We make automation equipment and sell it through dealers. Their customers still feed flat parts from a nest into screwdriving stations by hand, so we need a small six-axis arm with a three-faced vacuum gripper to do it.

1. Volume is 1,500 a year. Aim for a works cost of 9,000 euros with gripper, without controller.
2. Payload is 6 kg, gripper included, with its centre up to 100 mm ahead of the flange and 60 mm off its axis. Reach is 901 mm from the first axis to the wrist centre.
3. Speed: 270°/s on the first three axes, 340°/s on the wrist's. The arm turns 300° on its base, the tool 600°.
4. Positions repeat within 0.05 mm.
5. Parts are about 160 x 130 mm and up to 200 g. One gripper face may touch them only at small spots. The two other faces move out by 15 mm.
6. The table has four M10 threads on a 150 mm square and two 8 mm pins 184 mm apart. The base, with plugs and hose bends, stays within 320 x 450 mm; arm and gripper within 65 kg.
7. The tool face follows ISO 9409-1-31.5, with M5 threads.
8. Our controller cabinet supplies 320 V motors and 24 V, and reads positions over one RS-485 line. Air is 6 bar, 260 l/min at most.
9. No cable or hose runs outside between base and wrist.
10. Protection is IP54. Drives and wiring last 8,000 hours.
11. No axis sinks when power fails. After a control fault at full speed and load, every axis but the tool's rotation stops mechanically, with its castings unharmed.
12. Dealers exchange a worn joint gearbox as a sealed unit. They have no gear-setting tools.
13. We are a machining and assembly shop. Tooling must pay back within 4,500 arms, and joints must be built and tested on a bench.

**Design reasoning**

**What 6 kg at full stretch asks of each joint**

The lengths follow from the reach: the shoulder stands 25 mm ahead of A1, the link arm is 455 mm, and the forearm 420 mm with a 35 mm offset. 25 + 455 + √(420² + 35²) = 901 mm. The flange lies 80 mm further.

- A2: with arm and load centre in one line, the load gives 6 × 9.81 × 1.066 m = 63 N m. The arm's own weight adds about 101 N m by estimate, so A2 holds 164 N m.
- A3: 6 × 9.81 × 0.611 m = 36 N m, plus about 28 N m of its own weight, makes 64 N m.
- A4 and A5: the load's centre lies up to √(180² + 60²) = 190 mm away, so 11.2 N m, or about 11.5 with the head.
- A6: 6 × 9.81 × 0.06 m = 3.5 N m.

A repeat of 0.05 mm at 901 mm is 0.003°. That decides the gearing before size does.

**Where the wires go, and what that does to the layout**

| Choice | Taken | Alternative | Why it loses |
|---|---|---|---|
| Gearing | strain wave | planetary, 3 arcmin of play | 901 mm × 3 arcmin = 0.8 mm of play |
| Wires and air | through hollow drives | a hose pack along the arm | breaks the rule on outside lines |
| Main drives | cartridges built from bought sets | complete hollow actuators | 9,000 euros leaves 1,500 an axis, castings, wiring and gripper included |
| Link arm | on one side | a fork round column and elbow | a second cheek covers the opening that gives access to A2's plugs |
| A5 drive | motor behind the fork, with a belt | a hollow cartridge beside the head | the smallest is 112 mm long and would reach 137 mm from the middle; the wrist's covers end at 61.5 mm |

One-sided support relies on a crossed-roller bearing, which takes tilting. With elbow, wrist and load in the middle plane, A2's bearing sees about 20 kg × 9.81 × 0.085 m = 17 N m sideways at rest. A hit on A1's stop with the arm stretched can put most of 15 kN × 0.085 m = 1,275 N m on it, so its rating must be checked against that.

**Four cartridges in three sizes**

Each cartridge holds a frameless motor, brake, resolver, gear set and output bearing round a cable tube. A1 and A2 share size 32 and differ only in ratio, so one set of bench tools serves both.

| Axis | Motor, N m | Ratio | Rated / peak, N m | Needed at rest, N m | Speed, °/s | Motor, rpm |
|---|---|---|---|---|---|---|
| A1 | 2.6 | 80 | 150 / 340 | none (vertical axis) | 360 | 4,800 |
| A2 | 2.6 | 100 | 178 / 400 | 164 | 300 | 5,000 |
| A3 | 1.25 | 80 | 75 / 170 | 64 | 360 | 4,800 |
| A4 | 0.45 | 80 | 24 / 45 | 11.5 | 381 | 5,080 |
| A5 | 0.32 | 80 | 16 / 35 | 11.5 | 388 | 5,170 |
| A6 | 0.32 | 50 | 7 / 18 | 3.5 | 615 | 5,125 |

A2 gets 100:1 because A1's 80:1 would leave it 150 N m, under the 164 needed.

The front rotor bearing is held both ways, since the wave generator pushes both ways. The rear one floats on a wave spring. Tie screws hold each cartridge together, so it is run and leak-tested on the bench and changed as a unit. The threads for the link's screws run through to the grease, so they must be plugged while the link is off; the plugs aren't in the parts list yet.

At A2's peak, each of the twelve M6 link screws on a 72 mm circle carries 400 / 0.036 / 12 = 926 N by friction. At a coefficient of 0.15 that needs 6.2 kN of clamp. A hit on A2's stop sends 485 N m through them and needs 7.5 kN; whether the casting bears that under the heads must be worked out.

**Two motors in a narrow wrist**

Both wrist motors are 40 mm square and 100 mm long, and lie across the wrist, one behind the other. Their length sets its width of 123 mm over the covers. Belts of 318 and 411 mm put them 87 and 133 mm behind A5.

A5's belt drives a flat reducer in one cheek. A6's belt drives a shaft on the A5 axis, then two mitre gears and a reducer that forms the nose. A6's motor must therefore also turn as A5 moves, which the controller must compensate. A trunnion and a ball bearing in a removable cup support the head's other side.

**Stopping a runaway axis**

Steel lugs run into PA6 buffers in arc grooves, 1° beyond the software limits. PA6 takes about 30 J/cm³ at 40% crush and ends near 120 MPa. A2's hit is estimated at 237 J, with its drive limited to 270°/s; at the 300°/s that the drive can reach, it would be 285 J. Its buffer of 14 x 16 x 44.5 mm, round at one end, takes 288 J and ends at 14 × 16 × 120 = 27 kN, after 16.7°. The stop blocks of A2 and A3 are hardened for this.

A1 travels 342° between stops, and its two 88 mm buffers take 59° each at 85 mm radius. That is more than a circle, so its lug is a dog that trails between base and column. A4 turns 372° and meets a trailing slider.

**The three-faced gripper**

- End face: two 40 mm and two 20 mm Bernoulli pads, which touch the part only at small friction spots.
- Sides: two plates on guided cylinders with 20 mm stroke, each with four 9 mm cups. At 60% vacuum four cups hold 4 × 64 mm² × 0.06 MPa = 15 N, against 2 N of part weight.
- Supply: a rotary union with two air ways and four electric tracks lets the tool turn 700° without winding up its hoses.

**What the main pieces are made of**

| Pieces | Material | Process | What it asks of the shape |
|---|---|---|---|
| Base, column, link arm, elbow, wrist body, head | A356 | gravity die casting, milled | draft, openings for cores, about 2 mm to machine |
| Drive housings, bearing cup | C45 | turned from tube | seats in line about one axis |
| Output flanges, shafts, cable tubes, clamp rings, trunnion, tool flange | 42CrMo4 | turned; rotor shafts and tubes hardened and ground | round forms, few milled flats |
| End shields, resolver carriers | 6061 | turned, drilled | the same |
| Stop blocks, dog | 42CrMo4 | milled | radii at the roots of A2's and A3's lugs |
| Buffers | PA6 | milled from cast plate | plain arcs; the thick ones would have voids as mouldings |
| Covers | ABS | injection moulded | 3 mm wall; steel sleeves take the screws' force |
| Roof and service caps | TPE | injection moulded | snap beads |
| Gripper blocks, air block | 6061 | milled | square blocks |
| Gripper plates, hose bracket | 6061 | laser-cut, drilled | flat blanks |
| Panel, motor plates, cable brackets | steel | laser-cut, some folded | flat or simply bent |

Aluminium keeps the arm within its mass. Milling these hollow castings from solid would cost machine time on every arm, and high-pressure dies are hard to pay back over 4,500. The link arm's waist is closed by an 8 mm inner wall, which makes it a box under its cover.

Motors, brakes, resolvers, gear sets, bearings, belts, union, cylinders, pads and valves are bought.

**Wires, hose and feedback**

Two harnesses meet at plugs in the link arm and pass tubes of 22.6, 21.6 and 17.8 mm bore. They lie loose and twist over long loops: at A1, 170° over 443 mm is 384° a metre. A board in the base reads all six resolvers and sends one serial signal, so 18 signal pairs need not reach the cabinet. Air runs in a 6 mm hose in the same bundles.

**Building and servicing it**

1. Build and test the cartridges.
2. Fit A1, buffers, dog and column, then A2 and the link arm.
3. Build the elbow with A3 and A4 on a bench. Build the wrist beside it, and shim its mitre gears and A6's reducer. Bolt the wrist to A4 through the empty motor bay, add motors and belts, and test A5 and A6. Elbow and wrist then go onto the link arm as one.
4. Thread the harnesses, fit the panel with the base's boards, and close the covers.
5. Fit union and gripper. Zero A1 to A5 with gauges and A6 by its marks.

The base's boards draw out to the rear with the panel while the arm stays bolted down. To change a cartridge, the harness through it must first be pulled out. A1's plugs are reached through the bottom hatch, so for that drive the arm comes off its table. The dealers' kit needs a stand for this, a plate on legs that is bolted down, with the table's threads and pins and an opening under the hatch; it isn't drawn yet. Brakes leave with their cartridges and the arm weighs 55 kg, so dealers also need a lifting bracket that carries what the joint held; where it grips column, link arm, elbow and wrist must be worked out.

**Check against the brief**

| Need | Verdict |
|---|---|
| Cost, tooling payback | not costed, which must be done before release; served by gravity dies, own cartridges and one size for A1 and A2 |
| 6 kg, 901 mm | 901 mm met; 6 kg not shown, since A2 is at 164 of 178 N m and 101 of them are an estimate: the arm's weights and centres must be worked out |
| Speed, turning range | range met, 340° for 300° and 700° for 600°; the drives reach 300°/s and 381°/s at the slowest, and are limited to 270 and 340°/s. Speed under load isn't shown: at full stretch A2 takes 164 × 4.712 = 773 W of its motor's 1,000 before gear losses, so its torque at 4,500 rpm must be worked out |
| Repeat within 0.05 mm | to be tested |
| Gripper | side stroke met, 20 mm for 15; small spots met, twelve of 4.6 mm at most, proud of the face plate; pad lift to be tested |
| Table, footprint | met for the table, with holes on a 150 mm square and pins 184 mm apart, and for motor cable and air hose: about 290 of 320 mm wide and 400 of 450 mm deep. The data plug isn't drawn yet; it and its bend have 146 mm behind the panel |
| Mass | met by estimate, 55 of 65 kg |
| Tool face | met: seven M5 threads and a 5 mm pin on a 31.5 mm circle, 40 mm pilot, 20 mm recess |
| Cabinet | met: 320 V motors, 24 V brakes, valves and boards, one RS-485 line |
| Air | met: 4 × 42 + 8 × 8 = 232 of 260 l/min; pressure at the pads to be tested |
| No outside lines, base to wrist | met; loops run outside only from wrist to tool |
| IP54 | to be tested; every screwed cover has a gasket |
| 8,000 hours | missed for the wiring until its loops are relaid; drives to be tested |
| Holding without power | A2 to A4 met, with 5.2 × 100 = 520, 2.5 × 80 = 200 and 0.9 × 80 = 72 N m before losses, against 164, 64 and 11.5; brakes of A5 and A6 to be tested |
| Mechanical stops | missed while a drive can still push at its peak, until the cabinet cuts the torque; the stops themselves to be tested, and the castings' stress round the grooves to be worked out |
| Sealed gearbox exchange | missed for A1 to A4 until dealers have the lifting bracket, the stand for A1 and plugs for the link screws' threads; the cartridges themselves are otherwise sealed. Met for A5, and for A6, whose mitre gear would otherwise need a new shim: a shim under the reducer stays with each head, so that spares come with their gear preset to one distance. Both shims go in steps of 0.02 mm, which puts the gear within 0.02 mm and changes its play by 2 × 0.02 × tan 20° × sin 45° = 0.01 mm at most |
| Joints built and tested on a bench | met: A1 to A4 as cartridges; A5 and A6 in the wrist, which joins A4 and gets its motors while the elbow is on the bench |

The slim arm has these weak spots, and what they leave open must be settled before release:

- The wire loops bend at 18 to 25 mm radius, where 30 is usual, and the air hose in them is twisted by up to 384° a metre, where about 335° is usual. At the ends of A5's range, the tool's cable loop is twisted about an eighth more than is usual; at ±120° it would be a quarter. The loops must be relaid for 30 mm and 335°, A1's 170 / 335 = 0.51 m long, A2's 117.5 / 335 = 0.35 m, A4's 185 / 335 = 0.55 m and the tool's cable an eighth longer; whether the castings have room must be worked out.
- With all pads and ejectors on, about 4.1 bar is left, while the pads are rated at 4.3. The ejectors therefore have check valves that keep the vacuum, and shut off once their cups hold, which leaves 6 − 1.9 × (168 / 232)² = 5 bar. The controller must start only one side's four ejectors at a time while the pads blow, which is still to be agreed with the buyer and leaves 6 − 1.9 × (200 / 232)² = 4.6 bar.
- The buffers are changed after a hit. At the speeds that the drives can reach, they would have only a few percent to spare, so the drives are limited to the 270 and 340°/s asked for; A2's 254 J of motion and 31 J of weight then make 254 × 0.9² + 31 = 237 J. A drive that still pushes at its peak would add 400 × 0.292 = 117 J over the stroke, and the buffer has 288 − 237 = 51 J left, so a monitor apart from the motion control must cut the torque as an axis passes its software limit. A4 and A5 leave it the least time: A4's buffer has 17.5 − 13.4 = 4.1 J to spare, which 45 N m use up in 5°, and with the 1° before the stop that takes 6 / 340 = 18 ms. Whether the cabinet can do this must be settled with the buyer.
- At ±120°, a full hit on A5 would cost the union's fittings, which carry 6 bar. Its range is therefore ±108°: the crush ends at 108 + 1 + 10.3 = 119°, where they are clear.
- If a user puts 6 kg on top of the 3 kg gripper, with the same load centre, A2 holds 9 × 9.81 × 1.066 + 101 = 195 N m, 10% over its rating, A3 holds 82 N m, 9% over, and A5 17.1 N m, 7% over. The type plate, still blank, must therefore say that the 6 kg include the gripper.

The model below doesn't have the relaid wire loops, the lifting bracket, the stand, the thread plugs or the torque cut-off. The arm can't be released until these five are settled, the sums named above are done, and the tests are passed.

design.py (build123d, millimetres) builds the pieces and their assembly, and ends with product, the parts list, where each made piece names the folder of its shop programs. Part 1 of 5:

FILE: design.py
"""Six-axis arm, 6 kg, 901 mm reach, with a three-faced vacuum gripper.

Each link has its own frame: X forward or along the link, Y to the robot's left, Z up.
"""
import math
from collections import defaultdict
from contextlib import contextmanager
from dataclasses import dataclass
from functools import cache, wraps

from build123d import *


# ---------------------------------------------------------------- axes
SHOULDER_X, SHOULDER_Z = 25, 400
LINK, ELBOW_OFFSET, FOREARM, HAND = 455, 35, 420, 80
POSE = {"A1": 7, "A2": -60, "A3": 77, "A4": -3, "A5": 26, "A6": -31}
LIMITS = {"A1": (-170, 170), "A2": (-190, 45), "A3": (-120, 156), "A4": (-185, 185), "A5": (-108, 108), "A6": (-350, 350)}
OVERRUN = 1  # degrees from a software limit to its hard stop

# ---------------------------------------------------------------- fits, threads and stock
FLOAT, SLIP, RUN = 0.01, 0.04, 0.1  # play on the diameter: sliding bearing rings, pilots, running gaps
SEAT, TIGHT, PRESS, SHRUNK = 0.004, 0.02, 0.05, 0.08  # interference: bearing journals, ground seats, turned seats, seats that get hot
LEAD_IN, STOCK = 0.4, 2
PITCH = {2.5: 0.45, 3: 0.5, 4: 0.7, 5: 0.8, 6: 1, 7: 1, 8: 1.25, 10: 1.5, 12: 1.75}
CLEAR = {2.5: 2.9, 3: 3.4, 4: 4.5, 5: 5.5, 6: 6.6, 8: 8.4, 10: 11}
HEAD = {2.5: (4.5, 2), 3: (5.5, 2.5), 4: (7, 3), 5: (8.5, 4), 6: (10, 5), 8: (13, 6), 10: (16, 8)}  # ISO 4762: across, key
THIN, SHEET, PLATE, THICK = 1.52, 1.9, 3.04, 4.76
FOAM, FOAM_GAP, RUBBER, RUBBER_GAP = 1.5, 1, 1, 0.8  # gaskets: free, and squeezed by 33% and 20%
COVER_WALL = 3
SLEEVE, SLEEVE_LIP = {3: (4.4, 6.5), 4: (5.5, 8.5)}, 0.8  # flanged sleeves under the covers' screws: shank and flange across; flange thick


# ---------------------------------------------------------------- hollow drives of A1 to A4
# Motors, brakes, resolvers, gear sets and output bearings are made to order; their sizes are near catalogue ones
@dataclass(frozen=True)
class Drive:
    """One size of joint cartridge. Z is the axis, the output face is z = 0, and the drive lies below it.
    A bolt circle is (pitch circle, count, thread); a ring is (bore, outside, width)."""
    size: int
    flange: tuple  # across, thick, pilot
    link_bolts: tuple
    inner_bolts: tuple
    outer_bolts: tuple
    cup_bolts: tuple
    spline_bolts: tuple
    roller: tuple  # crossed-roller bearing
    lip: tuple  # its seal
    cup: tuple  # across, boss, axial room
    spline: tuple  # across, wide, length of its screws
    floor: float  # seat of the circular spline
    mount: float  # face that bears on the casting
    spigot: float
    spigot_end: float
    stator: tuple  # across, bore, long
    ball: tuple  # rotor bearings
    ball_name: str
    shaft_seal: float
    brake: tuple  # across, long, bolt circle
    resolver: float
    tube: tuple  # bore, outside
    tube_seal: float
    stop: tuple  # foot of its stop block: inner face, outer face
    stop_angle: float
    pin: tuple  # two dowels through stop block, bearing and housing: across, long, how far they enter the casting, degrees from the lug
    tie: tuple  # screws that hold the output bearing on the housing: thread, long
    index: float  # angle of the zeroing notch

    roller_top = property(lambda s: -s.flange[1])
    roller_foot = property(lambda s: s.roller_top - s.roller[2])
    diaphragm = property(lambda s: s.roller_top - REGISTER - s.cup[2] - CUP_WALL)
    front_ball = property(lambda s: s.floor - SEAL_W - 1.5 - s.ball[2])
    wall_end = property(lambda s: s.front_ball - 2.5)
    stator_top = property(lambda s: s.wall_end - 1)
    stator_end = property(lambda s: s.stator_top - s.stator[2])
    body = property(lambda s: s.stator[0] + 14)
    body_end = property(lambda s: s.stator_end - 3.5)
    shield_bolts = property(lambda s: (s.stator[0] + 7, 4, 3))
    shield_top = property(lambda s: s.body_end + 2.5)
    shield_end = property(lambda s: s.body_end - 7)
    rear_ball = property(lambda s: s.shield_end + REGISTER + SPRING_ROOM)
    brake_seat = property(lambda s: s.ball[0] - 0.5)
    hub_seat = property(lambda s: s.ball[0] - 1 + 2 * TIGHT)  # tight in the H7 bores of wave generator and resolver rotor
    brake_bolts = property(lambda s: (s.brake[2], 3, 3))
    brake_end = property(lambda s: s.shield_end - s.brake[1])
    back = property(lambda s: s.brake_end - 12)
    clamp_end = property(lambda s: s.diaphragm - s.cup_bolts[2] - 1)
    tube_top = property(lambda s: PILOT_H + s.cup_bolts[2] + 0.5)
    tube_end = property(lambda s: s.back - 4)
    link_pin = property(lambda s: (s.link_bolts[2], 2 * round(1.25 * s.link_bolts[2])))


D32 = Drive(32, flange=(114, 12, 56), link_bolts=(72, 12, 6), inner_bolts=(100, 12, 5), outer_bolts=(132, 12, 5), cup_bolts=(40, 8, 8),
            spline_bolts=(100, 12, 5), roller=(88, 142, 22), lip=(112, 120, 4), cup=(80, 52, 3), spline=(110, 15, 25), floor=-55, mount=-50,
            spigot=120, spigot_end=-70, stator=(85, 53, 50), ball=(35, 47, 7), ball_name="6807", shaft_seal=42, brake=(84, 23, 76), resolver=62,
            tube=(22.6, 25), tube_seal=35, stop=(57.5, 71.3), stop_angle=15, pin=(6, 55, 8, 35.5), tie=(4, 30), index=-45)
D25 = Drive(25, flange=(85, 9, 45), link_bolts=(57, 12, 5), inner_bolts=(75, 8, 4), outer_bolts=(96, 12, 4), cup_bolts=(35, 12, 5),
            spline_bolts=(75, 12, 4), roller=(67, 105, 16), lip=(83, 88, 4), cup=(62, 44, 2), spline=(85, 10, 16), floor=-41, mount=-46,
            spigot=84, spigot_end=-54, stator=(69, 43, 32), ball=(30, 42, 7), ball_name="6806", shaft_seal=37, brake=(68, 18, 60), resolver=52,
            tube=(21.6, 24), tube_seal=32, stop=(42.9, 52.9), stop_angle=15, pin=(5, 50, 7, 35.5), tie=(3, 25), index=165)
D20 = Drive(20, flange=(70, 8, 35), link_bolts=(44, 8, 4), inner_bolts=(60, 8, 3), outer_bolts=(79, 9, 3), cup_bolts=(28, 12, 3),
            spline_bolts=(62, 12, 3), roller=(54, 86, 14), lip=(67, 73, 4), cup=(50, 35, 2), spline=(70, 9, 14), floor=-35, mount=-41,
            spigot=70, spigot_end=-49, stator=(54, 35, 26), ball=(25, 37, 7), ball_name="6805", shaft_seal=32, brake=(55, 13, 48), resolver=42,
            tube=(17.8, 20), tube_seal=26, stop=(35.5, 42.7), stop_angle=135, pin=(3, 45, 5, 9), tie=(3, 20), index=-112.5)
CUP_WALL, REGISTER, SEAL_W, O_CORD, PILOT_H = 0.6, 1.5, 4, 1, 3
SOCKET_ANGLE, BRAKE_ANGLE = -45, 45
BRAKE_FLAT, DOG = 0.45, 4
# Each ring of the front rotor bearing lies between a shoulder and a retaining ring; the rear bearing floats, and a wave spring preloads both. Only the inner rings are tight:
# that takes 8 um of the 24 um of C3 clearance, and a rotor 20 K warmer takes 9 more.
RETAINER, SPRING_ROOM = (1.5, 1), 1.5  # the ring: larger than the seat by, thick
SHAFT_RING, SHAFT_GROOVE = (2.3, 0.64), (1, 0.7)  # the ring on the shaft: wide, thick; its groove: smaller than the journal by, wide
WAVE_SPRINGS = {47: (43.2, 0.7, 2.9), 42: (38.2, 0.6, 2.8), 37: (33.2, 0.5, 2.75), 16: (12.6, 0.2, 2)}  # by their seat: bore, thick, free height


# ---------------------------------------------------------------- hard stops of A1 to A5
# A hit at the drives' speed limits and full reach with 6 kg crushes a buffer by 40% at most, and it is then changed. Each fills 60% of its groove's section at most, so it has room to bulge.
# They are PA6, which takes 30 J a cm3 and ends at 120 MPa; a drive's peak torque loads them to 38 MPa.
#                                   A1     A2     A3     A4     A5
#   links and payload, J           135    138     29      4      6
#   geared rotor, J                 43     68     12    7.5    3.8
#   weight over the stroke, J        0     31     11    1.9    1.8
#   the buffer takes, J            326    288     86   17.5     15
#   stroke, degrees               23.7   16.7   11.2   11.7   10.3
#   force at its end, kN            15     27     17    3.8    5.1
#   rotor's torque on the gear     360    485    195     83     48 N m, of the 738, 841, 332, 127 and 61 that the sets bear for a moment
CRUSH = 0.4


@dataclass(frozen=True)
class Stop:
    """A steel lug in an arc groove that has a buffer in each end."""
    radius: float
    groove: tuple  # wide, deep
    buffer: tuple  # wide, high, long
    lug: float  # from its middle to its face

    stroke = property(lambda s: math.degrees(CRUSH * s.buffer[2] / s.radius))

    def end(self, width):
        """Degrees from the lug, as it touches, to the centre of a round end of that width."""
        return math.degrees((self.lug + self.buffer[2] - width / 2) / self.radius)


STOPS = {"A1": Stop(85, (15, 15), (8.6, 14.5, 88), 14), "A2": Stop(61, (22, 17), (14, 16, 44.5), 10), "A3": Stop(43, (15, 16), (9.6, 15, 21), 6),
         "A4": Stop(37.3, (10, 5.4), (6.4, 5, 19), 8.8), "A5": Stop(27.5, (9, 8), (5.7, 7.5, 12.3), 4)}
STOP_BOLTS, STOP_FOOT, LUG_ROOT, LUG_NECK = (26, 45), 50, 2.286, 0.762  # the blocks of A2 and A3: degrees from the lug to their screws and their ends; radii beside the lug, and under and behind it
SLIDER_BLOCK = 19
A1_DOG_ANGLE, A1_DOG_TRAVEL, A1_DOG_SIDES, A1_NOSE = 90, 3, (-7.2, 6.2), (12, 10.7)  # A1 turns nearly all round, so its lug is a dog that trails between two buffers in the base
SLIDER, SLIDER_T, SLIDER_NOSE = (6, 9.7, 5), 9.53, (6, 1.5)  # A4 turns more than once, so its block meets a slider that trails in the wrist
# the slider's foot: half angle, wide, high; its whole height; its nose: across, off centre
SLIDER_TRAVEL = LIMITS["A4"][1] + OVERRUN - 180 + math.degrees(math.asin((SLIDER_BLOCK + SLIDER_NOSE[0]) / 2 / (STOPS["A4"].radius + SLIDER_NOSE[1])))

# ---------------------------------------------------------------- base
BASE_TOP, BASE_WALL = 280, 8
V_RING = (190, 205, 7)  # groove of the seal between column and base: inside, outside, deep
DRUM = [(87, 10), (91, 45), (99, 90), (102, 170), (104, 230), (108, 262), (113, 286)]  # radius, height
TYPE_PLATE = (84, 164, 62, 0.3)  # on the drum's front: from and to this height, degrees round it, thick
FOOT, FOOT_CORNERS, FOOT_T, FOOT_BOLTS, FOOT_PIN = 210, 270, 18, 150, 8
BOX_BACK, BOX_HALF, BOX_TOP = -185, 64, 138  # connector box
PANEL_Z, PANEL = 68, (120, 112)
PANEL_SCREWS = [(x, y) for x in (-54, 54) for y in (-48, 0, 48)]
PANEL_PORTS = {"motor": (0, 20), "data": (-27, -22), "zeroing": (0, -22), "air": (36, -22), "earth": (18, -30), "vent": (-43, -9)}
HATCH = [(0, 0, 77), (-160, 41, 14), (-160, -41, 14)]  # recess of the bottom plate
HATCH_DEPTH = 6
HATCH_SCREWS = [(71, 0), (10, 70), (-75, 61), (-160, 49), (-160, -49), (-75, -61), (10, -70)]
RDC, RDC_AT = (124, 76), (-96, 0)  # resolver converter board
MEMORY, MEMORY_AT = (30, 40), (-11, 0)
IO_BOARD, IO_AT, IO_Y = (76, 52), 328, -119
BOARD_T, BOARD_EDGE, STANDOFF = 1.6, 4.5, 4
TRAY_Z, TRAY_T, TRAY_SCREWS = 28.5, 6.35, (-32, 0, 32)  # the boards' tray is screwed to the panel, and is drawn out with it to the rear

# ---------------------------------------------------------------- column
A1_FACE = BASE_TOP + 1
TABLE_R, TABLE_RIM, BARREL_R, COLUMN_WALL, COLUMN_FLOOR = 114, 15, 84, 8, 12
COLUMN_RIGHT, COLUMN_LEFT = -67, 86
COLUMN_LID = [(SHOULDER_X, SHOULDER_Z, 75), (-26, 338, 20), (36, 338, 20)]
COLUMN_LID_SCREWS = [(95, 400), (60, 460.5), (-10, 460.5), (-45, 400), (-35, 326), (43, 325)]
ROOF_HOLE, ROOF_CAP, ROOF_BEAD = 85, 93, 1.2  # lets a driver reach the screws on A1
GAUGE_R, GAUGE_ANGLE = 107, -130

# ---------------------------------------------------------------- link arm
A2_FACE, A3_FACE = -108, -103
LINK_IN, LINK_OUT, LINK_WIDEST = -69, -137, (-130, -100)  # its widest line, where the die parts, slants from the shoulder to the elbow
HUB2_R, HUB3_R, WAIST, LINK_WALL, DECK_T = 85, 58.5, 50, 7, 8
HUB2_FLOOR, HUB3_FLOOR, HUB_T = 12, 10, 24  # under the screw heads, and in all
LINK_DECK, DECK_HOLES = -116, (150, 232, 328)  # the wall that closes the waist into a box, and its core holes
# Side outlines: radii of the shoulder and elbow hubs; half waist at the shoulder, behind and in front, and at the elbow; blends, and the one in front of the shoulder.
LINK_FULL, LINK_RIM, LINK_CROWN = (HUB2_R, HUB3_R, WAIST, 47, WAIST, 110, 90), (83, 47, 45, 45, 45, 110, 110), (44, 21, 19, 19, 19, 135, 135)
# Rows of them, each at its part of the way from the widest line. The front bevel deepens toward the shoulder, and clears the column's table until A2's buffer is crushed.
LINK_BEVEL = {0: LINK_FULL,
              0.06: (84.9, 58.45, 49.9, 45.6, 49.9, 108, 80),
              0.15: (84.7, 58.35, 49.5, 39.5, 49.7, 104, 55),
              0.33: (84.4, 58.2, 48, 23.5, 48.7, 94, 31),
              0.55: (84, 58, 44.5, 7.5, 45.5, 78, 23),
              0.78: (83.4, 57.7, 38.5, -6, 38.5, 58, 20),
              0.93: (82, 57, 31.5, -13.5, 30.5, 44, 19),
              1: (79.5, 56, 26, -18, 24, 36, 19)}
LINK_FLANK = {0: LINK_FULL, 0.33: (84.8, 57.3, 49.4, 46.7, 49.3, 110, 97), 0.67: (84.1, 53.4, 47.7, 46, 47.6, 110, 104), 1: LINK_RIM}
LINK_ROOM = {0: LINK_FULL, 0.55: (84, 58, 46, 8, 47, 78, 30), 1: (82, 57, 36, -14, 35, 44, 20)}  # the box under the deck
LINK_WINDOW = [(y, (78, 47, 45, front, 45, 110, 110), inset) for y, front, inset in ((LINK_DECK, 37, 6), (LINK_DECK - 7, 45, 6), (LINK_OUT - 22, 45, 7.5))]  # the room over it: y, outline, inset
LINK_GRIP = HUB2_R - 0.6  # the parting ridge is skimmed at two places for the vise
LINK_LID_RISE = (30, 15)  # at the shoulder, at the elbow
LINK_LID_SCREWS = [(-74, 0), *[(x, s * z) for x, z in ((43, 61.5), (217, 36.5), (310, 36.5), (LINK + 27, 27)) for s in (1, -1)]]
LINK_LID_PLAY = 1  # each way along the arm, for the cover's shrinkage and warmth
LINK_TIES = {"low": (94, 0), "mid": (280, 180)}  # along, turned
SADDLE_X, SADDLE_BORE, SADDLE_RISE = 378, 18, 26  # guides the wires over the IO board and lets them twist

# ---------------------------------------------------------------- elbow housing
ELBOW_HALF, ELBOW_NOSE, ELBOW_WALL, ELBOW_ROUND = 55, 220, 5.5, 16
A4_FACE = ELBOW_NOSE + 1
ELBOW_SIDE = [(0, 0, 57), (240, 15, 26), (240, 58, 26), (20, 55, 36)]
ELBOW_LID = [(0, 0, 41), (146, 8, 21), (146, 50, 20), (20, 55, 20)]
ELBOW_LID_SCREWS = [(-36.5, 0), (5, -36), (80, -22), (158, -3), (157, 61), (85, 68), (13, 69)]
OVAL, OVAL_X, OVAL_Z = (32, 54), 66, 87
PRY_NOTCH = (12, 2)  # wide, and how far it goes under the cap's rim

# ---------------------------------------------------------------- wrist
WRIST_BACK = A4_FACE - FOREARM
WRIST_FLOOR, WRIST_HUB = 9, (92, 8, 23)  # under the screws on A4; the hub that holds A4's stop: across, long, half its height beside the body
WRIST_HALF, FORK_HALF, LEDGE, WRIST_TOP = 38, 26, 33, 49
WRIST_SIDE = [(0, 0, 45), (-70, 7.5, 43), (-200, 22.5, 28), (-200, -22.5, 28), (-70, -7.5, 43)]
WRIST_CROWN = [(0, 0, 16), (-70, 7.5, 18), (-150, 13.5, 12), (-150, -13.5, 12), (-70, -7.5, 18)]  # the flat of its covers
WRIST_LID_SCREWS = [(x, s * z) for x, z in ((-23, 35.5), (-162, 39)) for s in (1, -1)]
# The saddle is the room that nose and union sweep, to the end of the buffers' stroke: its radius, and the distance from A5.
SADDLE_FORM, SADDLE_EDGE = [(25.4, 16), (26.9, 36), (28.7, 52), (29.8, 76), (30.2, 100), (30.4, 125)], 4
SADDLE_ANGLE = LIMITS["A5"][1] + 12 + OVERRUN + STOPS["A5"].stroke  # 12 degrees past that stroke, to keep the union's fittings clear
ACCESS_D = 7.5  # the plugged hole in the head
HEAD_R, HEAD_HALF, NOSE_R, NOSE_END = 36, 25, 25.5, 38
HEAD_DRIVEN, HEAD_FLOOR, TRUNNION_Y, SUPPORT_Y, PULLEY_Y = -17.5, 4, 17, 27.5, 47.5
A5_CASE_BOLTS, A5_OUT_BOLTS, A5_SPIGOT, A5_PILOT = (63, 8, 3), (19.5, 8, 4), 56, 10  # one of the output's eight places is a dowel
A5_RING, A5_SEAT = (70, 11), 31
HALF_STEP = 22.5  # of a circle of eight screws
A6_CASE_BOLTS, A6_OUT_BOLTS, A6_PINS, A6_SPIGOT, A6_PILOT = (44, 6, 3), (13.5, 6, 3), (26, 2, 4), 38, 6
A6_RING = (50, 30)
TRUNNION_D, TRUNNION_BOLTS, SUPPORT, SMALL_BALL = 38.5, (32.5, 4, 2.5), (25, 37, 7), (8, 16, 5)
CUP_D, CUP_FLANGE, CUP_BOLTS = 42, (56, 3, 47), (49.5, 4, 3)  # the support bearing's cup; its flange: across, thick, over its flats
TOOL_BOLTS, TOOL_PILOT, TOOL_RECESS, TOOL_T = (31.5, 8, 5), 40, 20, 11  # ISO 9409-1-31.5, one of the eight places is the pin
SERVO, SERVO_L, SERVO_BOLTS, SERVO_PILOT, SERVO_Z = 40, 100, (46, 4, 3), 30, -6
SERVO_TAIL = (32, 13)  # cap of its resolver, which the other belt straddles
SHAFT, SHAFT_FLAT, SHAFT_END = 8, 3.5, 57
TEETH, BELT_PITCH, BELT_W, BELTS = 48, 3, 6, {"A5": 318, "A6": 411}  # HTD 3M
PULLEY_D, PULLEY_RIM, GROOVE, GROOVE_DEPTH = 45.08, 50, 2, 1.25
MITRE_MODULE, MITRE_TEETH, MITRE_BORE, MITRE_FLAT, MITRE_TOE, MITRE_BACK = 0.8, 20, 6, 2.5, 5.5, 16
MITRE_SHIM = 0.4  # behind each gear, chosen to set its mounting distance
REDUCER_SHIM = 0.5  # under A6's reducer, chosen to set its distance from A5
PLATE_SCREWS = [(x, z) for x in (-11, 11) for z in (-33, 33)]
BRIDGE_X, BRIDGE_DIP = -173, 25
VALVE_AT, VALVE_FLANGE, VALVE_SCREWS = (-116, -9), (60, 27), [(-26, 0), (26, 0)]
VALVE_PORTS, EXHAUST_AT = [(x, 5.4) for x in (-12, 0, 12)], (-12, -5.4)
TOOL_SOCKET_AT, HOSE_BRACKET_AT, UNDER_TIE_AT = (-135, 16.5), (-100, 16), (-176, -8)
TOOL_SOCKET_HOLE, TOOL_SOCKET_SCREWS = 18, [(-13, 0), (13, 0)]

# ---------------------------------------------------------------- cable brackets
TIE_HOLES, TIE_RISE, TIE_REACH, TIE_WEB = [(0, -5), (0, 5)], 20, 20, 7.5

# ---------------------------------------------------------------- stays of the air line
COUPLING_D, COUPLING_L = 12, 16  # the bulkhead union in the link arm: its thread, and from its seat to each mouth
LINK_STAY_RISE, LINK_STAY_Z = 28, 20  # from the stay's foot to its hole; its place beside the wires
ELBOW_STAY_ANGLE, ELBOW_SADDLE = -75, (66, 49)  # its place on A3's resolver carrier, and that of its saddle

# ---------------------------------------------------------------- hose bracket, in the wrist's frame
AIR_BLOCK = (-108, -92, 63, 95, 0)  # hangs from its arm: from and to x, from and to y, its lowest z
AIR_BLOCK_X, AIR_BLOCK_Y = sum(AIR_BLOCK[:2]) / 2, 85  # its passage
AIR_BLOCK_PORTS, AIR_BLOCK_SCREWS = [(AIR_BLOCK_Y - 2, 22), (AIR_BLOCK_Y + 2, 9)], [(AIR_BLOCK_X + x, 68) for x in (-4, 4)]
HOSE_TIE, UNDER_TIE = (-84, 68), (0, 45)  # the ties on the arm, and on the tongue under the wrist

# ---------------------------------------------------------------- gripper: Z out of the flange, X through the side plates
UNION_T, BLOCK, BLOCK_T, CHEEK_T, FRAME_END = 37, 44, 12, 6.35, 174
BLOCK_SCREWS, BLOCK_PIN, END_BOLTS = (-17, 17), 8, (28, 4, 5)
BLOCK_ROWS = (UNION_T + BLOCK_T / 2, FRAME_END - BLOCK_T / 2)
SLIDE_Z, SLIDE_L, SLIDE_STROKE, YOKE_X = 90, 70, 20, 112
SLIDE_SCREWS = [(y, z) for y in (-9, 9) for z in (-10, 10)]
SIDE_PLATE, SIDE_T = (94, 132), 7.94
SIDE_CUPS = [(y, z) for y in (-40, 40) for z in (-59, 59)]
SIDE_SCREWS, SIDE_PINS = [(y, z) for y in (-20, 20) for z in (-42, 42)], [(0, -33), (0, 33)]
END_PLATE, SPACER = (152, 126), (10, 10)
SPACERS = [(s * x, s * y) for x, y in ((-70, 18), (-70, -14), (-25, 57), (20, 57)) for s in (1, -1)]
PADS = {40: [(55, 40), (-55, -40)], 20: [(-65, 51), (65, -51)]}
PAD_SCREWS, PAD_T, SENSOR_AT = [(-7.5, 0), (7.5, 0)], 14, (-7, 29)
SLICES, SLICE_W, TERMINAL_SCREWS = (55, 74, 93, 112), 16, (49, 126)

BASE = Rot(0, 0, -90)
COLUMN = BASE * Rot(0, 0, POSE["A1"])
ARM = COLUMN * Pos(SHOULDER_X, 0, SHOULDER_Z) * Rot(0, POSE["A2"], 0)
ELBOW = ARM * Pos(LINK, 0, 0) * Rot(0, POSE["A3"], 0)
WRIST = ELBOW * Pos(FOREARM, 0, ELBOW_OFFSET) * Rot(POSE["A4"], 0, 0)
HEAD_FRAME = WRIST * Rot(0, POSE["A5"], 0)
NOSE = HEAD_FRAME * Plane.YZ.offset(HAND).location
TOOL = NOSE * Rot(0, 0, POSE["A6"])


def right(y, x=0, z=0):
    """A plane at y that looks to the robot's right; its coordinates are (x, z)."""
    return Plane((x, y, z), (1, 0, 0), (0, -1, 0))


def left(y, x=0, z=0):
    """A plane at y that looks to the robot's left; its coordinates are (x, -z)."""
    return Plane((x, y, z), (1, 0, 0), (0, 1, 0))


def above(z, x=0, y=0):
    return Plane((x, y, z), (1, 0, 0), (0, 0, 1))


def below(z, x=0, y=0):
    """A plane at z that looks down; its coordinates are (x, -y)."""
    return Plane((x, y, z), (1, 0, 0), (0, 0, -1))


def ahead(x, y=0, z=0):
    return Plane((x, y, z), (0, 1, 0), (1, 0, 0))


def behind(x, y=0, z=0):
    return Plane((x, y, z), (0, -1, 0), (-1, 0, 0))


# each cartridge: its size, the frame of its housing, the frame of its output flange
CARTRIDGES = {
    "A1": (D32, BASE * Pos(0, 0, A1_FACE) * Rot(0, 0, 180), COLUMN * Pos(0, 0, A1_FACE)),
    "A2": (D32, COLUMN * right(A2_FACE, SHOULDER_X, SHOULDER_Z).location * Rot(0, 0, 225), ARM * right(A2_FACE).location),
    "A3": (D25, ELBOW * right(A3_FACE).location * Rot(0, 0, 15), ARM * right(A3_FACE, LINK).location),
    "A4": (D20, ELBOW * ahead(A4_FACE, 0, ELBOW_OFFSET).location * Rot(0, 0, -SOCKET_ANGLE), WRIST * ahead(WRIST_BACK).location * Rot(0, 0, HALF_STEP)),
}


# ================================================================ sketches and skins
CENTRE = [(0, 0)]
ON_PLANE = (Align.CENTER, Align.CENTER, Align.MIN)


def polar(radius, angle):
    return radius * math.cos(math.radians(angle)), radius * math.sin(math.radians(angle))


def circle_of(bolts, start=0):
    return [polar(bolts[0] / 2, start + 360 * k / bolts[1]) for k in range(bolts[1])]


def beside_lug(d, angles):
    """Places on the outer bolt circle, at these angles to each side of the stop's lug."""
    return [polar(d.outer_bolts[0] / 2, d.stop_angle + side * angle) for angle in angles for side in ((1, -1) if angle % 180 else (1,))]


def outer_places(d):
    """The screws that hold a cartridge in its casting, from its stop block on."""
    step = 360 // d.outer_bolts[1]
    return beside_lug(d, range(0, 180, step) if d is D20 else (STOP_BOLTS[0], *range(STOP_BOLTS[1], 180, step)))


def tie_places(d):
    return beside_lug(d, (60, 140) if d is D20 else (60, 150))


def housing_pins(d):
    return beside_lug(d, d.pin[3:])


def link_pins(d):
    """Two dowels between the screws, not opposite each other, so that the link goes on one way only."""
    step = 180 / d.link_bolts[1]
    return [polar(d.link_bolts[0] / 2, angle) for angle in (step, 180 - step)]


def seen(points, frame, link, plane):
    """Points of a frame, as they lie on a plane of that link."""
    return [tuple(((link * plane.location).inverse() * frame * Pos(*p)).position)[:2] for p in points]


def flipped(points):
    """The same points or circles, seen from the other side."""
    return [(p[0], -p[1], *p[2:]) for p in reversed(points)]


def corners(x0, x1, y0, y1, r):
    return [(x0 + r, y0 + r, r), (x1 - r, y0 + r, r), (x1 - r, y1 - r, r), (x0 + r, y1 - r, r)]


def slot_of(r0, r1, width, angle):
    return [(*polar(r0, angle), width / 2), (*polar(r1, angle), width / 2)]


def smaller(circles, by):
    return [(x, y, r - by) for x, y, r in circles]


def board_holes(size, at=(0, 0)):
    return [(at[0] + i * (size[0] / 2 - BOARD_EDGE), at[1] + j * (size[1] / 2 - BOARD_EDGE)) for i in (-1, 1) for j in (-1, 1)]


def outline(circles, inset=0):
    """Arcs and tangents drawn anticlockwise round circles (x, y, r); a negative r is a hollow."""
    circles = [(Vector(x, y), r - inset) for x, y, r in circles]
    pairs = list(zip(circles, circles[1:] + circles[:1]))
    normals = [math.degrees(math.atan2((b - a).Y, (b - a).X) - math.acos((p - q) / (b - a).length)) for (a, p), (b, q) in pairs]
    edges = []
    for k, ((a, p), (b, q)) in enumerate(pairs):
        came, goes = normals[k - 1], normals[k]
        sweep = (goes - came) % 360 if p > 0 else -((came - goes) % 360)
        edges.append(Edge.make_three_point_arc(*(a + polar(p, came + sweep * t) for t in (0, 0.5, 1))))
        edges.append(Edge.make_line(a + polar(p, goes), b + polar(q, goes)))
    return Wire(edges)


def skin(levels):
    """A loft across the arm, through side outlines (y, circles, inset)."""
    return Solid.make_loft([right(y) * outline(circles, inset) for y, circles, inset in levels])


def crowned(circles, half, crown, edge, inset=0):
    """A body of that side outline, 2 x half wide, that falls away from its middle by crown and rounds off by edge."""
    steps = [math.sin(math.radians(15 * k)) / math.sin(math.radians(75)) for k in range(-5, 6)]
    return skin([(half * t, circles, inset + crown * t ** 2 + edge * t ** 6) for t in steps])


def window(circles, inset, y0, y1):
    """A cored opening that narrows by two degrees from y0 to y1."""
    return skin([(y0, circles, inset), (y1, circles, inset + abs(y1 - y0) * math.tan(math.radians(2)))])


def spun(points, plane=Plane.XY):
    """A body of revolution about the plane's normal, from (radius, height)."""
    return plane * Solid.revolve(Face(Wire.make_polygon([(r, 0, z) for r, z in points])), 360, Axis.Z)


def rod(d, z0, z1, plane=Plane.XY):
    return Solid.make_cylinder(d / 2, abs(z1 - z0), plane.offset(min(z0, z1)))


def brick(x0, x1, y0, y1, z0, z1):
    return Solid.make_box(x1 - x0, y1 - y0, z1 - z0, Plane((x0, y0, z0)))


# ================================================================ machined features
# Each cuts the part that is being built, and is noted with its sizes for the programs.
FEATURES, _noted = {}, []


def piece(make):
    @cache
    @wraps(make)
    def made(*sizes):
        _noted.clear()
        part = make(*sizes)
        FEATURES[id(part)] = list(_noted)
        return part
    return made


def note(kind, plane, **sizes):
    _noted.append(dict(kind=kind, plane=plane, **sizes))


def sink(plane, points, profile):
    tool = spun(profile)
    add([plane.location * Pos(*p) * tool for p in points], mode=Mode.SUBTRACT, clean=False)


def stepped(start, outside, inside=(), edge=LEAD_IN):
    """Half section of a turned piece that starts at z = start. Steps are (diameter, up to z); outer corners are chamfered."""
    def side(steps):
        heights = [start, *(z for _, z in steps)]
        return [Vector(d / 2, 0, z) for (d, _), pair in zip(steps, zip(heights, heights[1:])) for z in pair]
    sharp = side(outside) + side(inside or [(0, outside[-1][1])])[::-1]
    points = []
    for a, b, c in zip(sharp[-1:] + sharp, sharp, sharp[1:] + sharp[:1]):
        size = min(edge, 0.4 * (b - a).length, 0.4 * (c - b).length)
        proud = b.X > 0 and (b - a).cross(c - b).Y < 0
        points += [b + (a - b).normalized() * size, b + (c - b).normalized() * size] if proud else [b]
    note("turn", Plane.XY, points=[(p.X, p.Z) for p in points])
    return Face(Wire.make_polygon(points))


def drilled(plane, points, d, depth, through=True, angle=140):
    tip = 0 if through else d / 2 * math.tan(math.radians(90 - angle / 2))
    sink(plane, points, [(0, 0.5), (d / 2, 0.5), (d / 2, -depth), (0, -depth - tip)])
    note("drill", plane, points=points, d=d, depth=depth, through=through, angle=angle)


def reamed(plane, points, d, depth, through=True, to_bottom=False):
    pilot = d / 2 - (0 if to_bottom else 0.1)
    foot = [(0, -depth)] if through else [(pilot, -depth), (pilot, -depth - 1), (0, -depth - 1 - pilot * math.tan(math.radians(20)))]
    sink(plane, points, [(0, 0), (d / 2 + 0.3, 0), (d / 2, -0.3), (d / 2, -depth), *foot])
    note("ream", plane, points=points, d=d, depth=depth, through=through)


def tapped(plane, points, m, depth, through=False):
    core, drill = round(m - PITCH[m] + 0.01, 1) / 2, depth + 2 * PITCH[m]
    foot = [(0, -depth)] if through else [(core, -depth), (core, -drill), (0, -drill - core * math.tan(math.radians(20)))]
    sink(plane, points, [(0, 0), (m / 2, 0), (m / 2, -depth), *foot])
    note("tap", plane, points=points, d=m, core=2 * core, depth=depth, drill=drill, through=through)


def counterbored(plane, points, d, depth):
    sink(plane, points, [(0, 0), (d / 2, 0), (d / 2, -depth), (0, -depth)])
    note("counterbore", plane, points=points, d=d, depth=depth)


def bored(plane, d, depth, fit=False, cored=0, through=False):
    """A round seat about the plane's origin; fit: H7, with a lead-in. cored: the hole that is there already."""
    mouth = [(d / 2 + LEAD_IN, 0), (d / 2, -LEAD_IN)] if fit else [(d / 2, 0)]
    sink(plane, CENTRE, [(0, 0), *mouth, (d / 2, -depth), (0, -depth)])
    note("bore", plane, d=d, depth=depth, fit=fit, cored=cored, through=through)


def chamfered(plane, d):
    """A lead-in on a seat that is bored from the other side."""
    sink(plane, CENTRE, [(0, 0), (d / 2 + LEAD_IN, 0), (d / 2 - LEAD_IN, -2 * LEAD_IN), (0, -2 * LEAD_IN)])
    note("lead_in", plane, d=d)


def ring_groove(plane, inside, outside, depth):
    sink(plane, CENTRE, [(inside / 2, 0), (outside / 2, 0), (outside / 2, -depth), (inside / 2, -depth)])
    note("groove", plane, inside=inside, outside=outside, depth=depth)


def spigot(plane, d, depth, clear):
    """A round lug that ends at the plane; the mill clears a circle of that size round it."""
    add(spun([(0, -depth), (d / 2, -depth), (d / 2, -LEAD_IN), (d / 2 - LEAD_IN, 0), (0, 0)], plane))
    note("boss", plane, d=d, depth=depth, clear=clear)


def back_faced(plane, d, depth, hole, width=4):
    """A seat for screw heads on the far side of a wall, cut through its hole."""
    add(rod(d, -depth, -depth - width, plane), mode=Mode.SUBTRACT)
    note("backface", plane, d=d, depth=depth, hole=hole, width=width)


def recessed(bore, d, z0, z1):
    """A groove that is turned in a bore."""
    add(rod(d, z0, z1), mode=Mode.SUBTRACT)
    note("recess", Plane.XY, bore=bore, d=d, span=(z0, z1))


def necked(journal, d, z0, z1):
    """A groove that is turned in a shaft."""
    add(rod(journal + 1, z0, z1).cut(rod(d, z0, z1)), mode=Mode.SUBTRACT)
    note("neck", Plane.XY, journal=journal, d=d, span=(z0, z1))


def faced(plane, circles, over=60):
    """Takes off all that stands above the plane, within the outline."""
    extrude(plane * Face(outline(circles)), over, dir=plane.z_dir, mode=Mode.SUBTRACT)
    note("face", plane, circles=circles)


def pocketed(plane, circles, depth, root=0):
    """root: the radius between its walls and its floor."""
    tool = Solid.extrude(Face(outline(circles)), (0, 0, -depth))
    add(plane * (tool.fillet(root, tool.edges().group_by(Axis.Z)[0]) if root else tool), mode=Mode.SUBTRACT)
    note("pocket", plane, circles=circles, depth=depth, root=root)


def lug_travel(axis, lug, link, plane, sense):
    """The angles between which a lug, on the X of its frame, runs over a plane of that link; sense is its way as the axis turns."""
    x, y = seen([(1, 0)], lug, link, plane)[0]
    low, high = sorted(math.degrees(math.atan2(y, x)) + sense * (limit - POSE[axis]) for limit in LIMITS[axis])
    return low - OVERRUN, high + OVERRUN


def hub_groove(axis, plane, sense):
    d, housing, _ = CARTRIDGES[axis]
    return plane, lug_travel(axis, housing * Rot(0, 0, d.stop_angle), ARM, plane, sense)


# each stop's groove: its plane in its link, and the angles at which the lug touches the two buffers
GROOVES = {
    "A1": (above(BASE_TOP), (A1_DOG_ANGLE - A1_DOG_TRAVEL, A1_DOG_ANGLE + A1_DOG_TRAVEL)),
    "A2": hub_groove("A2", left(A2_FACE), -1),
    "A3": hub_groove("A3", left(A3_FACE, LINK), 1),
    "A4": (behind(WRIST_BACK), (180 - SLIDER_TRAVEL, 180 + SLIDER_TRAVEL)),
    "A5": (left(HEAD_HALF), lug_travel("A5", WRIST, HEAD_FRAME, left(HEAD_HALF), -1)),
}


def stop_groove(axis):
    stop, (plane, (start, end)) = STOPS[axis], GROOVES[axis]
    more = stop.end(stop.groove[0])
    arc_groove(plane, stop.radius, *stop.groove, start - more, end + more)


def arc_groove(plane, radius, width, depth, start, end, root=0):
    section = Face(Wire.make_polygon([(*polar(radius + s * width / 2, start), z) for s, z in ((-1, 0), (1, 0), (1, -depth), (-1, -depth))]))
    if root:
        section = section.fillet_2d(root, section.vertices().group_by(Axis.Z)[0])
    add(plane * Solid.revolve(section, end - start, Axis.Z), mode=Mode.SUBTRACT)
    sink(plane, [polar(radius, start), polar(radius, end)], [(0, 0), (width / 2, 0), (width / 2, -depth), (0, -depth)])
    note("arc", plane, radius=radius, width=width, start=start, end=end, depth=depth, root=root)


def cartridge_holes(axis, link, plane, depth, through=False):
    """Threads and dowel holes in the face on which a cartridge stands."""
    d, housing, _ = CARTRIDGES[axis]
    tapped(plane, seen(outer_places(d), housing, link, plane), d.outer_bolts[2], depth, through)
    reamed(plane, seen(housing_pins(d), housing, link, plane), d.pin[0], d.pin[2] + 0.5, through=False, to_bottom=d is D20)


def link_pin_holes(axis, link, plane):
    d, _, output = CARTRIDGES[axis]
    reamed(plane, seen(link_pins(d), output, link, plane), d.link_pin[0], d.link_pin[1] / 2 + 0.5, through=False)


def gauge_seat(axis, sunk):
    plane, pin = GAUGES[axis]
    if axis == "A1":  # close beside the column's wall
        counterbored(plane.offset(sunk), CENTRE, 12, sunk)
    else:
        bored(plane.offset(sunk), 12, sunk)
    tapped(plane, CENTRE, 6, max(9, pin), through=True)


def zero_notch(plane, point=(0, 0)):
    """The cone into which a gauge's pin drops as its axis passes zero."""
    drilled(plane, [point], 3, 0.1, through=False, angle=118)


# the zeroing gauges: the seat of each in its link's frame, and how far its pin reaches toward the next link
SHORT_PIN, LONG_PIN, PIN_GAP = 4.5, 13, 0.5
A4_NOTCH_Z, A5_NOTCH_X = -6.2, -29.5
GAUGES = {
    "A1": (above(BASE_TOP + PIN_GAP + LONG_PIN, *polar(GAUGE_R, GAUGE_ANGLE)), LONG_PIN),
    "A2": (above(D32.roller[1] / 2 + PIN_GAP + SHORT_PIN, 0, -86), SHORT_PIN),
    "A3": (above(D25.roller[1] / 2 + PIN_GAP + SHORT_PIN, LINK, -86), SHORT_PIN),
    "A4": (below(ELBOW_OFFSET - D20.flange[0] / 2 - PIN_GAP - LONG_PIN, A4_FACE + A4_NOTCH_Z), LONG_PIN),
    "A5": (left(HEAD_HALF + PIN_GAP + SHORT_PIN, A5_NOTCH_X), SHORT_PIN),
}
# seats of the earth screws; the link arm has one for each of its two harnesses
EARTHS = {"base": behind(-166, 39, 98), "column": left(COLUMN_LEFT, 20, 335), "link arm": right(IO_Y, 196, 22),
          "forearm": right(IO_Y, 268, 22), "elbow": left(ELBOW_HALF, 118, -1), "wrist": right(-LEDGE, BRIDGE_X, 33.5)}
RING_T = 0.8  # of a ring terminal


# ================================================================ castings
# A skin is the outside as cast, too long where it is faced; cores are the rooms inside, which run out through the openings.
@cache
def base_skin():
    with BuildPart() as cast:
        with BuildSketch(Plane.XZ):
            with BuildLine():
                Spline(*DRUM)
                Polyline(DRUM[-1], (0, DRUM[-1][1]), (0, DRUM[0][1]), DRUM[0])
            make_face()
        revolve(axis=Axis.Z)
        foot = corners(-FOOT / 2, FOOT / 2, -12, FOOT_T + 4, 6)
        for side in (1, -1):  # foot
            add(skin([(0, foot, 0), (side * FOOT / 2, foot, 2.5)]))
        add(rod(FOOT_CORNERS, -30, 300), mode=Mode.INTERSECT)
        add(crowned(corners(BOX_BACK - 26, -60, -24, BOX_TOP, 16), BOX_HALF, 2, 10))  # connector box
    return cast.part


@cache
def base_cores():
    deck, neck, mouth = A1_FACE + D32.mount, D32.spigot / 2 - STOCK, D32.roller[1] / 2
    wall = [(r - BASE_WALL, z) for r, z in DRUM]
    with BuildPart() as room:
        with BuildSketch(Plane.XZ) as section:
            with BuildLine():
                Polyline((0, -30), (64, -24), (64, 16), (wall[0][0], 16))
                Spline((wall[0][0], 16), *wall[1:4], (wall[3][0], deck - 14))
                Polyline((wall[3][0], deck - 14), (neck, deck - 14), (neck, deck + STOCK), (wall[4][0], deck + STOCK), (wall[5][0], BASE_TOP - 9),
                         (mouth, BASE_TOP - 9), (mouth, BASE_TOP + 24), (0, BASE_TOP + 30), (0, -30))
            make_face()
            fillet([v for v in section.vertices() if v.X > mouth + 1], 5)
        revolve(axis=Axis.Z)
        add(crowned(corners(BOX_BACK + 12, -50, 16, BOX_TOP - BASE_WALL, 12), BOX_HALF - BASE_WALL, 2, 5))
        add(crowned(corners(BOX_BACK - 26, -150, PANEL_Z - 46, PANEL_Z + 46, 8), 47, 2, 2))
        add(crowned(corners(-166, -30, -26, 40, 8), 43, 2, 2))
        add(EARTHS["base"] * brick(-22, 7, -7, 7, -12, STOCK), mode=Mode.SUBTRACT)
        add(brick(-120, 120, 14, 120, BASE_TOP - STOPS["A1"].groove[1] - 6, BASE_TOP - 8).cut(rod(2 * mouth + 1, deck, BASE_TOP)), mode=Mode.SUBTRACT)  # bed of the stop
    return room.part


@piece
def make_base():
    deck, half, foot_bolts = A1_FACE + D32.mount, FOOT / 2, circle_of((FOOT_BOLTS * math.sqrt(2), 4), 45)
    with BuildPart() as base:
        add(base_skin())
        add(base_cores(), mode=Mode.SUBTRACT)
        faced(below(0), corners(BOX_BACK - 30, half + 6, -half - 6, half + 6, 5))
        pocketed(below(0), HATCH, HATCH_DEPTH)
        tapped(below(HATCH_DEPTH), HATCH_SCREWS, 4, 6.5)
        drilled(below(0), foot_bolts, CLEAR[10], FOOT_T + 4)
        reamed(below(0), [(0, -92), (0, 92)], FOOT_PIN, 10, through=False)
        faced(above(BASE_TOP), corners(-116, 116, -116, 116, 110))
        bored(above(BASE_TOP), D32.roller[1] + 2 * STOCK, BASE_TOP - deck, cored=D32.spigot - 2 * STOCK)
        bored(above(deck), D32.spigot, 15, fit=True, cored=D32.spigot - 2 * STOCK, through=True)
        cartridge_holes("A1", BASE, above(deck), 15, through=True)
        stop_groove("A1")
        zero_notch(above(BASE_TOP), polar(GAUGE_R, GAUGE_ANGLE))
        drilled(behind(-105, -8, deck + STOCK + 2.2), CENTRE, 4, 16)  # drains the room round the cartridge
        faced(behind(BOX_BACK), corners(-BOX_HALF - 4, BOX_HALF + 4, -6, BOX_TOP + 4, 3))
        tapped(behind(BOX_BACK, 0, PANEL_Z), PANEL_SCREWS, 4, 8)
        pocketed(EARTHS["base"].offset(3), corners(-6, 10, -10, 10, 3.5), 3)
        tapped(EARTHS["base"], CENTRE, 4, 8.5)
        for bolt in foot_bolts:
            back_faced(below(0, *bolt), HEAD[10][0] + 0.5, FOOT_T, CLEAR[10])
    return base.part


@piece
def make_type_plate():
    low, high, span, thick = TYPE_PLATE
    with BuildPart() as plate:
        with BuildSketch(Plane.XZ.rotated((0, 0, -span / 2))):
            add(Face.extrude(Edge.make_spline(DRUM), (thick, 0)))
            with Locations((0, (low + high) / 2)):
                Rectangle(2 * FOOT, high - low, mode=Mode.INTERSECT)
        revolve(axis=Axis.Z, revolution_arc=span)
    return plate.part


def earth_lug(link):
    """What a window's core leaves of the wall for an earth screw."""
    return spun([(0, -14), (10, -14), (11.4, 26), (0, 26)], EARTHS[link].shift_origin(EARTHS[link].origin - (0, 0, 5)))


def column_side(y):
    """Side outline of the column at y: the shoulder barrel, on a root that follows the round table."""
    root = math.sqrt((TABLE_R - 4) ** 2 - y * y) - 18
    return [(SHOULDER_X, SHOULDER_Z, BARREL_R), (-root, A1_FACE + 12, 16), (root, A1_FACE + 12, 16)]


@cache
def column_skin():
    with BuildPart() as cast:
        with BuildSketch(Plane.XZ) as table:
            Polygon((0, A1_FACE - 8), (TABLE_R, A1_FACE - 8), (TABLE_R, A1_FACE + TABLE_RIM), (0, A1_FACE + TABLE_RIM + 24), align=None)
            fillet(table.vertices().group_by(Axis.X)[-1].sort_by(Axis.Y)[-1], 6)
        revolve(axis=Axis.Z)
        rows = [(COLUMN_RIGHT - STOCK, 2.5), (-46, 1.1), (-23, 0.3), (0, 0), (23, 0.5), (45, 1.8), (62, 3.4), (76, 5.4), (COLUMN_LEFT + STOCK, 8)]
        add(skin([(y, column_side(y), inset) for y, inset in rows]))
        lug = corners(-11, 11, A1_FACE - 14, A1_FACE + TABLE_RIM + 4, 7)  # on the table's rim
        add(skin([(-GAUGE_R - y, lug, inset) for y, inset in ((-26, 0), (0, 1), (8, 2.4), (12, 4))]))
    return cast.part


@cache
def column_cores():
    deck, floor = A2_FACE - D32.mount, A1_FACE + COLUMN_FLOOR + 5
    neck, mouth, hole = D32.spigot / 2 - STOCK, D32.roller[1] / 2 - 1, D32.flange[2] / 2 - STOCK

    def room_side(y):
        barrel, (rear, _, _), (front, _, _) = column_side(y)
        return [barrel, (rear + 5, floor + 8, 16), (front, floor + 8, 16)]
    with BuildPart() as room:
        rows = [(deck + 14, 0.5), (0, 0), (25, 0.5), (45, 1.6), (62, 3.4), (COLUMN_LEFT - 9, 5.5)]
        add(skin([(y, room_side(y), COLUMN_WALL + inset) for y, inset in rows]))
        add(window(COLUMN_LID, 10, COLUMN_LEFT - 12, COLUMN_LEFT + 25).cut(earth_lug("column")))
        add(spun([(0, -20), (neck, -20), (neck, STOCK), (mouth, STOCK), (mouth - 2, 52), (0, 52)], right(deck, SHOULDER_X, SHOULDER_Z)))
        add(spun([(0, -34), (hole, -30), (hole, 25), (0, 25)], above(A1_FACE)))
    return room.part


@piece
def make_column():
    deck = right(A2_FACE - D32.mount, SHOULDER_X, SHOULDER_Z)
    mouth, under = right(COLUMN_RIGHT, SHOULDER_X, SHOULDER_Z), below(A1_FACE)
    with BuildPart() as column:
        add(column_skin())
        add(column_cores(), mode=Mode.SUBTRACT)
        faced(under, corners(-122, 122, -122, 122, 116))
        bored(under, D32.flange[2], COLUMN_FLOOR + 7, fit=True, cored=D32.flange[2] - 2 * STOCK, through=True)
        back_faced(under, D32.link_bolts[0] + 13, COLUMN_FLOOR, D32.flange[2], 8)
        drilled(under, circle_of(D32.link_bolts), CLEAR[6], COLUMN_FLOOR)
        link_pin_holes("A1", COLUMN, under)
        start, stop = lug_travel("A1", BASE * Rot(0, 0, A1_DOG_ANGLE), COLUMN, under, 1)
        arc_groove(under, STOPS["A1"].radius, A1_NOSE[0] + 1, 10, start + A1_DOG_TRAVEL, stop - A1_DOG_TRAVEL)
        ring_groove(under, *V_RING)
        bored(mouth.offset(STOCK + 1), 2 * HUB2_R + 4, STOCK + 1, cored=D32.roller[1] - 6)
        bored(mouth, D32.roller[1] + 3, deck.origin.Y - COLUMN_RIGHT, cored=D32.spigot - 2 * STOCK)
        bored(deck, D32.spigot, 15, fit=True, cored=D32.spigot - 2 * STOCK, through=True)
        cartridge_holes("A2", COLUMN, deck, 15, through=True)
        pocketed(left(COLUMN_LEFT + STOCK + 1), [(x, z, r + 6) for x, z, r in flipped(COLUMN_LID)], STOCK + 1)
        tapped(left(COLUMN_LEFT), flipped(COLUMN_LID_SCREWS), 4, 8.3)
        tapped(EARTHS["column"], CENTRE, 4, 10, through=True)
        bored(above(SHOULDER_Z + BARREL_R + 1), ROOF_HOLE, 54)
        gauge_seat("A1", 7)
    return column.part

def link_side(hub2, hub3, rear, front, neck, blend, front_blend, span=LINK):
    """Side outline of the link arm: two hubs that blend into a straight waist."""
    def hollow(hub, half, radius):
        return math.sqrt((hub + radius + 1) ** 2 - (half + radius) ** 2), half + radius
    (x0, z0), (x1, z1), (x2, z2) = hollow(hub2, front, front_blend), hollow(hub3, neck, blend), hollow(hub2, rear, blend)
    return [(0, 0, hub2), (x0, -z0, -front_blend), (span - x1, -z1, -blend), (span, 0, hub3), (span - x1, z1, -blend), (x2, z2, -blend)]


def link_level(near, far):
    """A plane along the link arm, at these y on the axes of shoulder and elbow."""
    return Plane((0, near, 0), (LINK, far - near, 0), (far - near, -LINK, 0))


def link_half(rows, face, inset=0):
    """A loft from the widest line to the face at that y."""
    sections = []
    for share, sizes in rows.items():
        near, far = (y + share * (face - y) for y in LINK_WIDEST)
        sections.append(link_level(near, far) * outline(link_side(*sizes, math.hypot(LINK, far - near)), inset))
    return Solid.make_loft(sections)


@cache
def link_arm_skin():
    with BuildPart() as cast:
        add(link_half(LINK_BEVEL, LINK_IN))
        add(link_half(LINK_FLANK, LINK_OUT - STOCK))
    return cast.part


@cache
def link_arm_cores():
    hubs = ((0, D32, A2_FACE), (LINK, D25, A3_FACE))
    with BuildPart() as room:
        add(link_half(LINK_ROOM, LINK_IN - LINK_WALL, LINK_WALL))
        add(link_half({0: LINK_FULL, 1: LINK_FULL}, LINK_OUT + 1, LINK_WALL))
        add(brick(-HUB2_R, LINK + HUB3_R, LINK_OUT, LINK_DECK + DECK_T, -HUB2_R, HUB2_R), mode=Mode.SUBTRACT)
        add(Solid.make_loft([right(y) * outline(link_side(*sizes), inset) for y, sizes, inset in LINK_WINDOW], ruled=True))
        add([rod(26, -DECK_T - 1, 1, right(LINK_DECK, x)) for x in DECK_HOLES])
        for x, drive, face in hubs:
            add(rod(drive.roller[1] + 18, -60, HUB_T, right(face, x)), mode=Mode.SUBTRACT)
        for screw in LINK_LID_SCREWS:
            add(skin([(y, [(screw[0] + x, screw[1] + z, r) for x, z, r in slot_of(0, 12, 12, outward("link", screw))], inset)
                      for y, inset in ((LINK_DECK + 1, -0.7), (LINK_OUT - 1.5, 0))]), mode=Mode.SUBTRACT)
        for x, z in board_holes(IO_BOARD, (IO_AT, 0)):
            add(spun([(0, -4), (4.6, -4), (4, STOCK), (0, STOCK)], right(IO_Y, x, z)), mode=Mode.SUBTRACT)
        add([spun([(0, -4), (6.6, -4), (6, STOCK), (0, STOCK)], EARTHS[earth]) for earth in ("link arm", "forearm")], mode=Mode.SUBTRACT)
        for x, drive, face in hubs:
            cup, hole = drive.roller[1] / 2 - 1, drive.flange[2] / 2 - STOCK
            add(spun([(0, -HUB_T - 4), (hole, -HUB_T - 4), (hole, STOCK), (cup, STOCK), (cup - 2, 60), (0, 60)], left(face, x)))
    return room.part


@piece
def make_link_arm():
    seats = LINK_DECK + STOCK
    with BuildPart() as link:
        add(link_arm_skin())
        add(link_arm_cores(), mode=Mode.SUBTRACT)
        for flat in (above(LINK_GRIP, 0, LINK_WIDEST[0]), below(-LINK_GRIP, 0, LINK_WIDEST[0])):
            faced(flat, corners(-12, 12, -22, 22, 3))
        faced(right(LINK_OUT), [(0, 0, HUB2_R + 2), (LINK, 0, HUB3_R)])
        tapped(right(LINK_OUT), LINK_LID_SCREWS, 4, 8.3)
        for axis, x, face, floor in (("A2", 0, A2_FACE, HUB2_FLOOR), ("A3", LINK, A3_FACE, HUB3_FLOOR)):
            drive = CARTRIDGES[axis][0]
            hole, m = drive.flange[2] - 2 * STOCK, drive.link_bolts[2]
            bored(left(LINK_IN, x), drive.roller[1] + 2, LINK_IN - face, cored=hole)
            bored(left(face, x), drive.flange[2], HUB_T + 1, fit=True, cored=hole, through=True)
            stop_groove(axis)
            link_pin_holes(axis, ARM, left(face, x))
            counterbored(right(face - HUB_T - 1, x), circle_of(drive.link_bolts), HEAD[m][0] + 0.5, HUB_T + 1 - floor)
            drilled(right(face - floor, x), circle_of(drive.link_bolts), CLEAR[m], floor + STOCK)
        for x, turned, z in (*[(*tie, 0) for tie in LINK_TIES.values()], (*LINK_TIES["low"], LINK_STAY_Z)):
            pocketed(right(seats - 3, x, z), corners(*((-11, 6) if turned else (-6, 11)), -11, 11, 3.5), 3)
            tapped(right(seats, x, z), TIE_HOLES, 3, 7, through=True)
        bored(right(seats - 3, SADDLE_X), 14, 3)
        drilled(right(seats, SADDLE_X), CENTRE, CLEAR[5], 7)
        for earth in ("link arm", "forearm"):
            bored(EARTHS[earth].offset(3), 14, 3)
            tapped(EARTHS[earth], CENTRE, 4, LINK_DECK + DECK_T - IO_Y, through=True)
        counterbored(right(IO_Y - 3), board_holes(IO_BOARD, (IO_AT, 0)), 11, 3)
        tapped(right(IO_Y), board_holes(IO_BOARD, (IO_AT, 0)), 3, 6)
        gauge_seat("A2", 9)
        gauge_seat("A3", 3)
    return link.part


@cache
def elbow_housing_skin(body=crowned):
    neck = D25.roller[1] / 2
    with BuildPart() as cast:
        add(body(ELBOW_SIDE, ELBOW_HALF + 1.6, 3, ELBOW_ROUND - 3))
        add(spun([(0, -24), (neck + 0.8, -24), (neck, STOCK), (0, STOCK)], right(A3_FACE - D25.mount)))
    return cast.part


@cache
def elbow_housing_cores():
    deck, side = A4_FACE + D20.mount, A3_FACE - D25.mount
    neck, mouth, hole = D20.spigot / 2 - STOCK, D20.roller[1] / 2 - 1, D25.spigot / 2 - STOCK
    with BuildPart() as room:
        add(crowned([ELBOW_SIDE[0], (deck - 30, -3, 24), (deck - 30, 62, 24), ELBOW_SIDE[3]], ELBOW_HALF - 7, 3, 9, ELBOW_WALL))
        add(rod(2 * ELBOW_SIDE[0][2], -14, 0, right(side)), mode=Mode.SUBTRACT)
        add(window(ELBOW_LID, 9, ELBOW_HALF - 12, ELBOW_HALF + 22).cut(earth_lug("elbow")))
        add(rod(24, -4.5, 5, above(OVAL_Z, OVAL_X - OVAL[0] / 2 - 5)), mode=Mode.SUBTRACT)  # pad under the pry notch
        add(spun([(0, -20), (hole, -20), (hole - 1.2, 22), (0, 22)], right(side)))
        add(spun([(0, -30), (neck, -30), (neck, STOCK), (mouth, STOCK), (mouth, 64), (0, 68)], ahead(deck, 0, ELBOW_OFFSET)))
    return room.part


def oval(inset=0):
    reach = (OVAL[1] - OVAL[0]) / 2
    return [(0, -reach, OVAL[0] / 2 - inset), (0, reach, OVAL[0] / 2 - inset)]
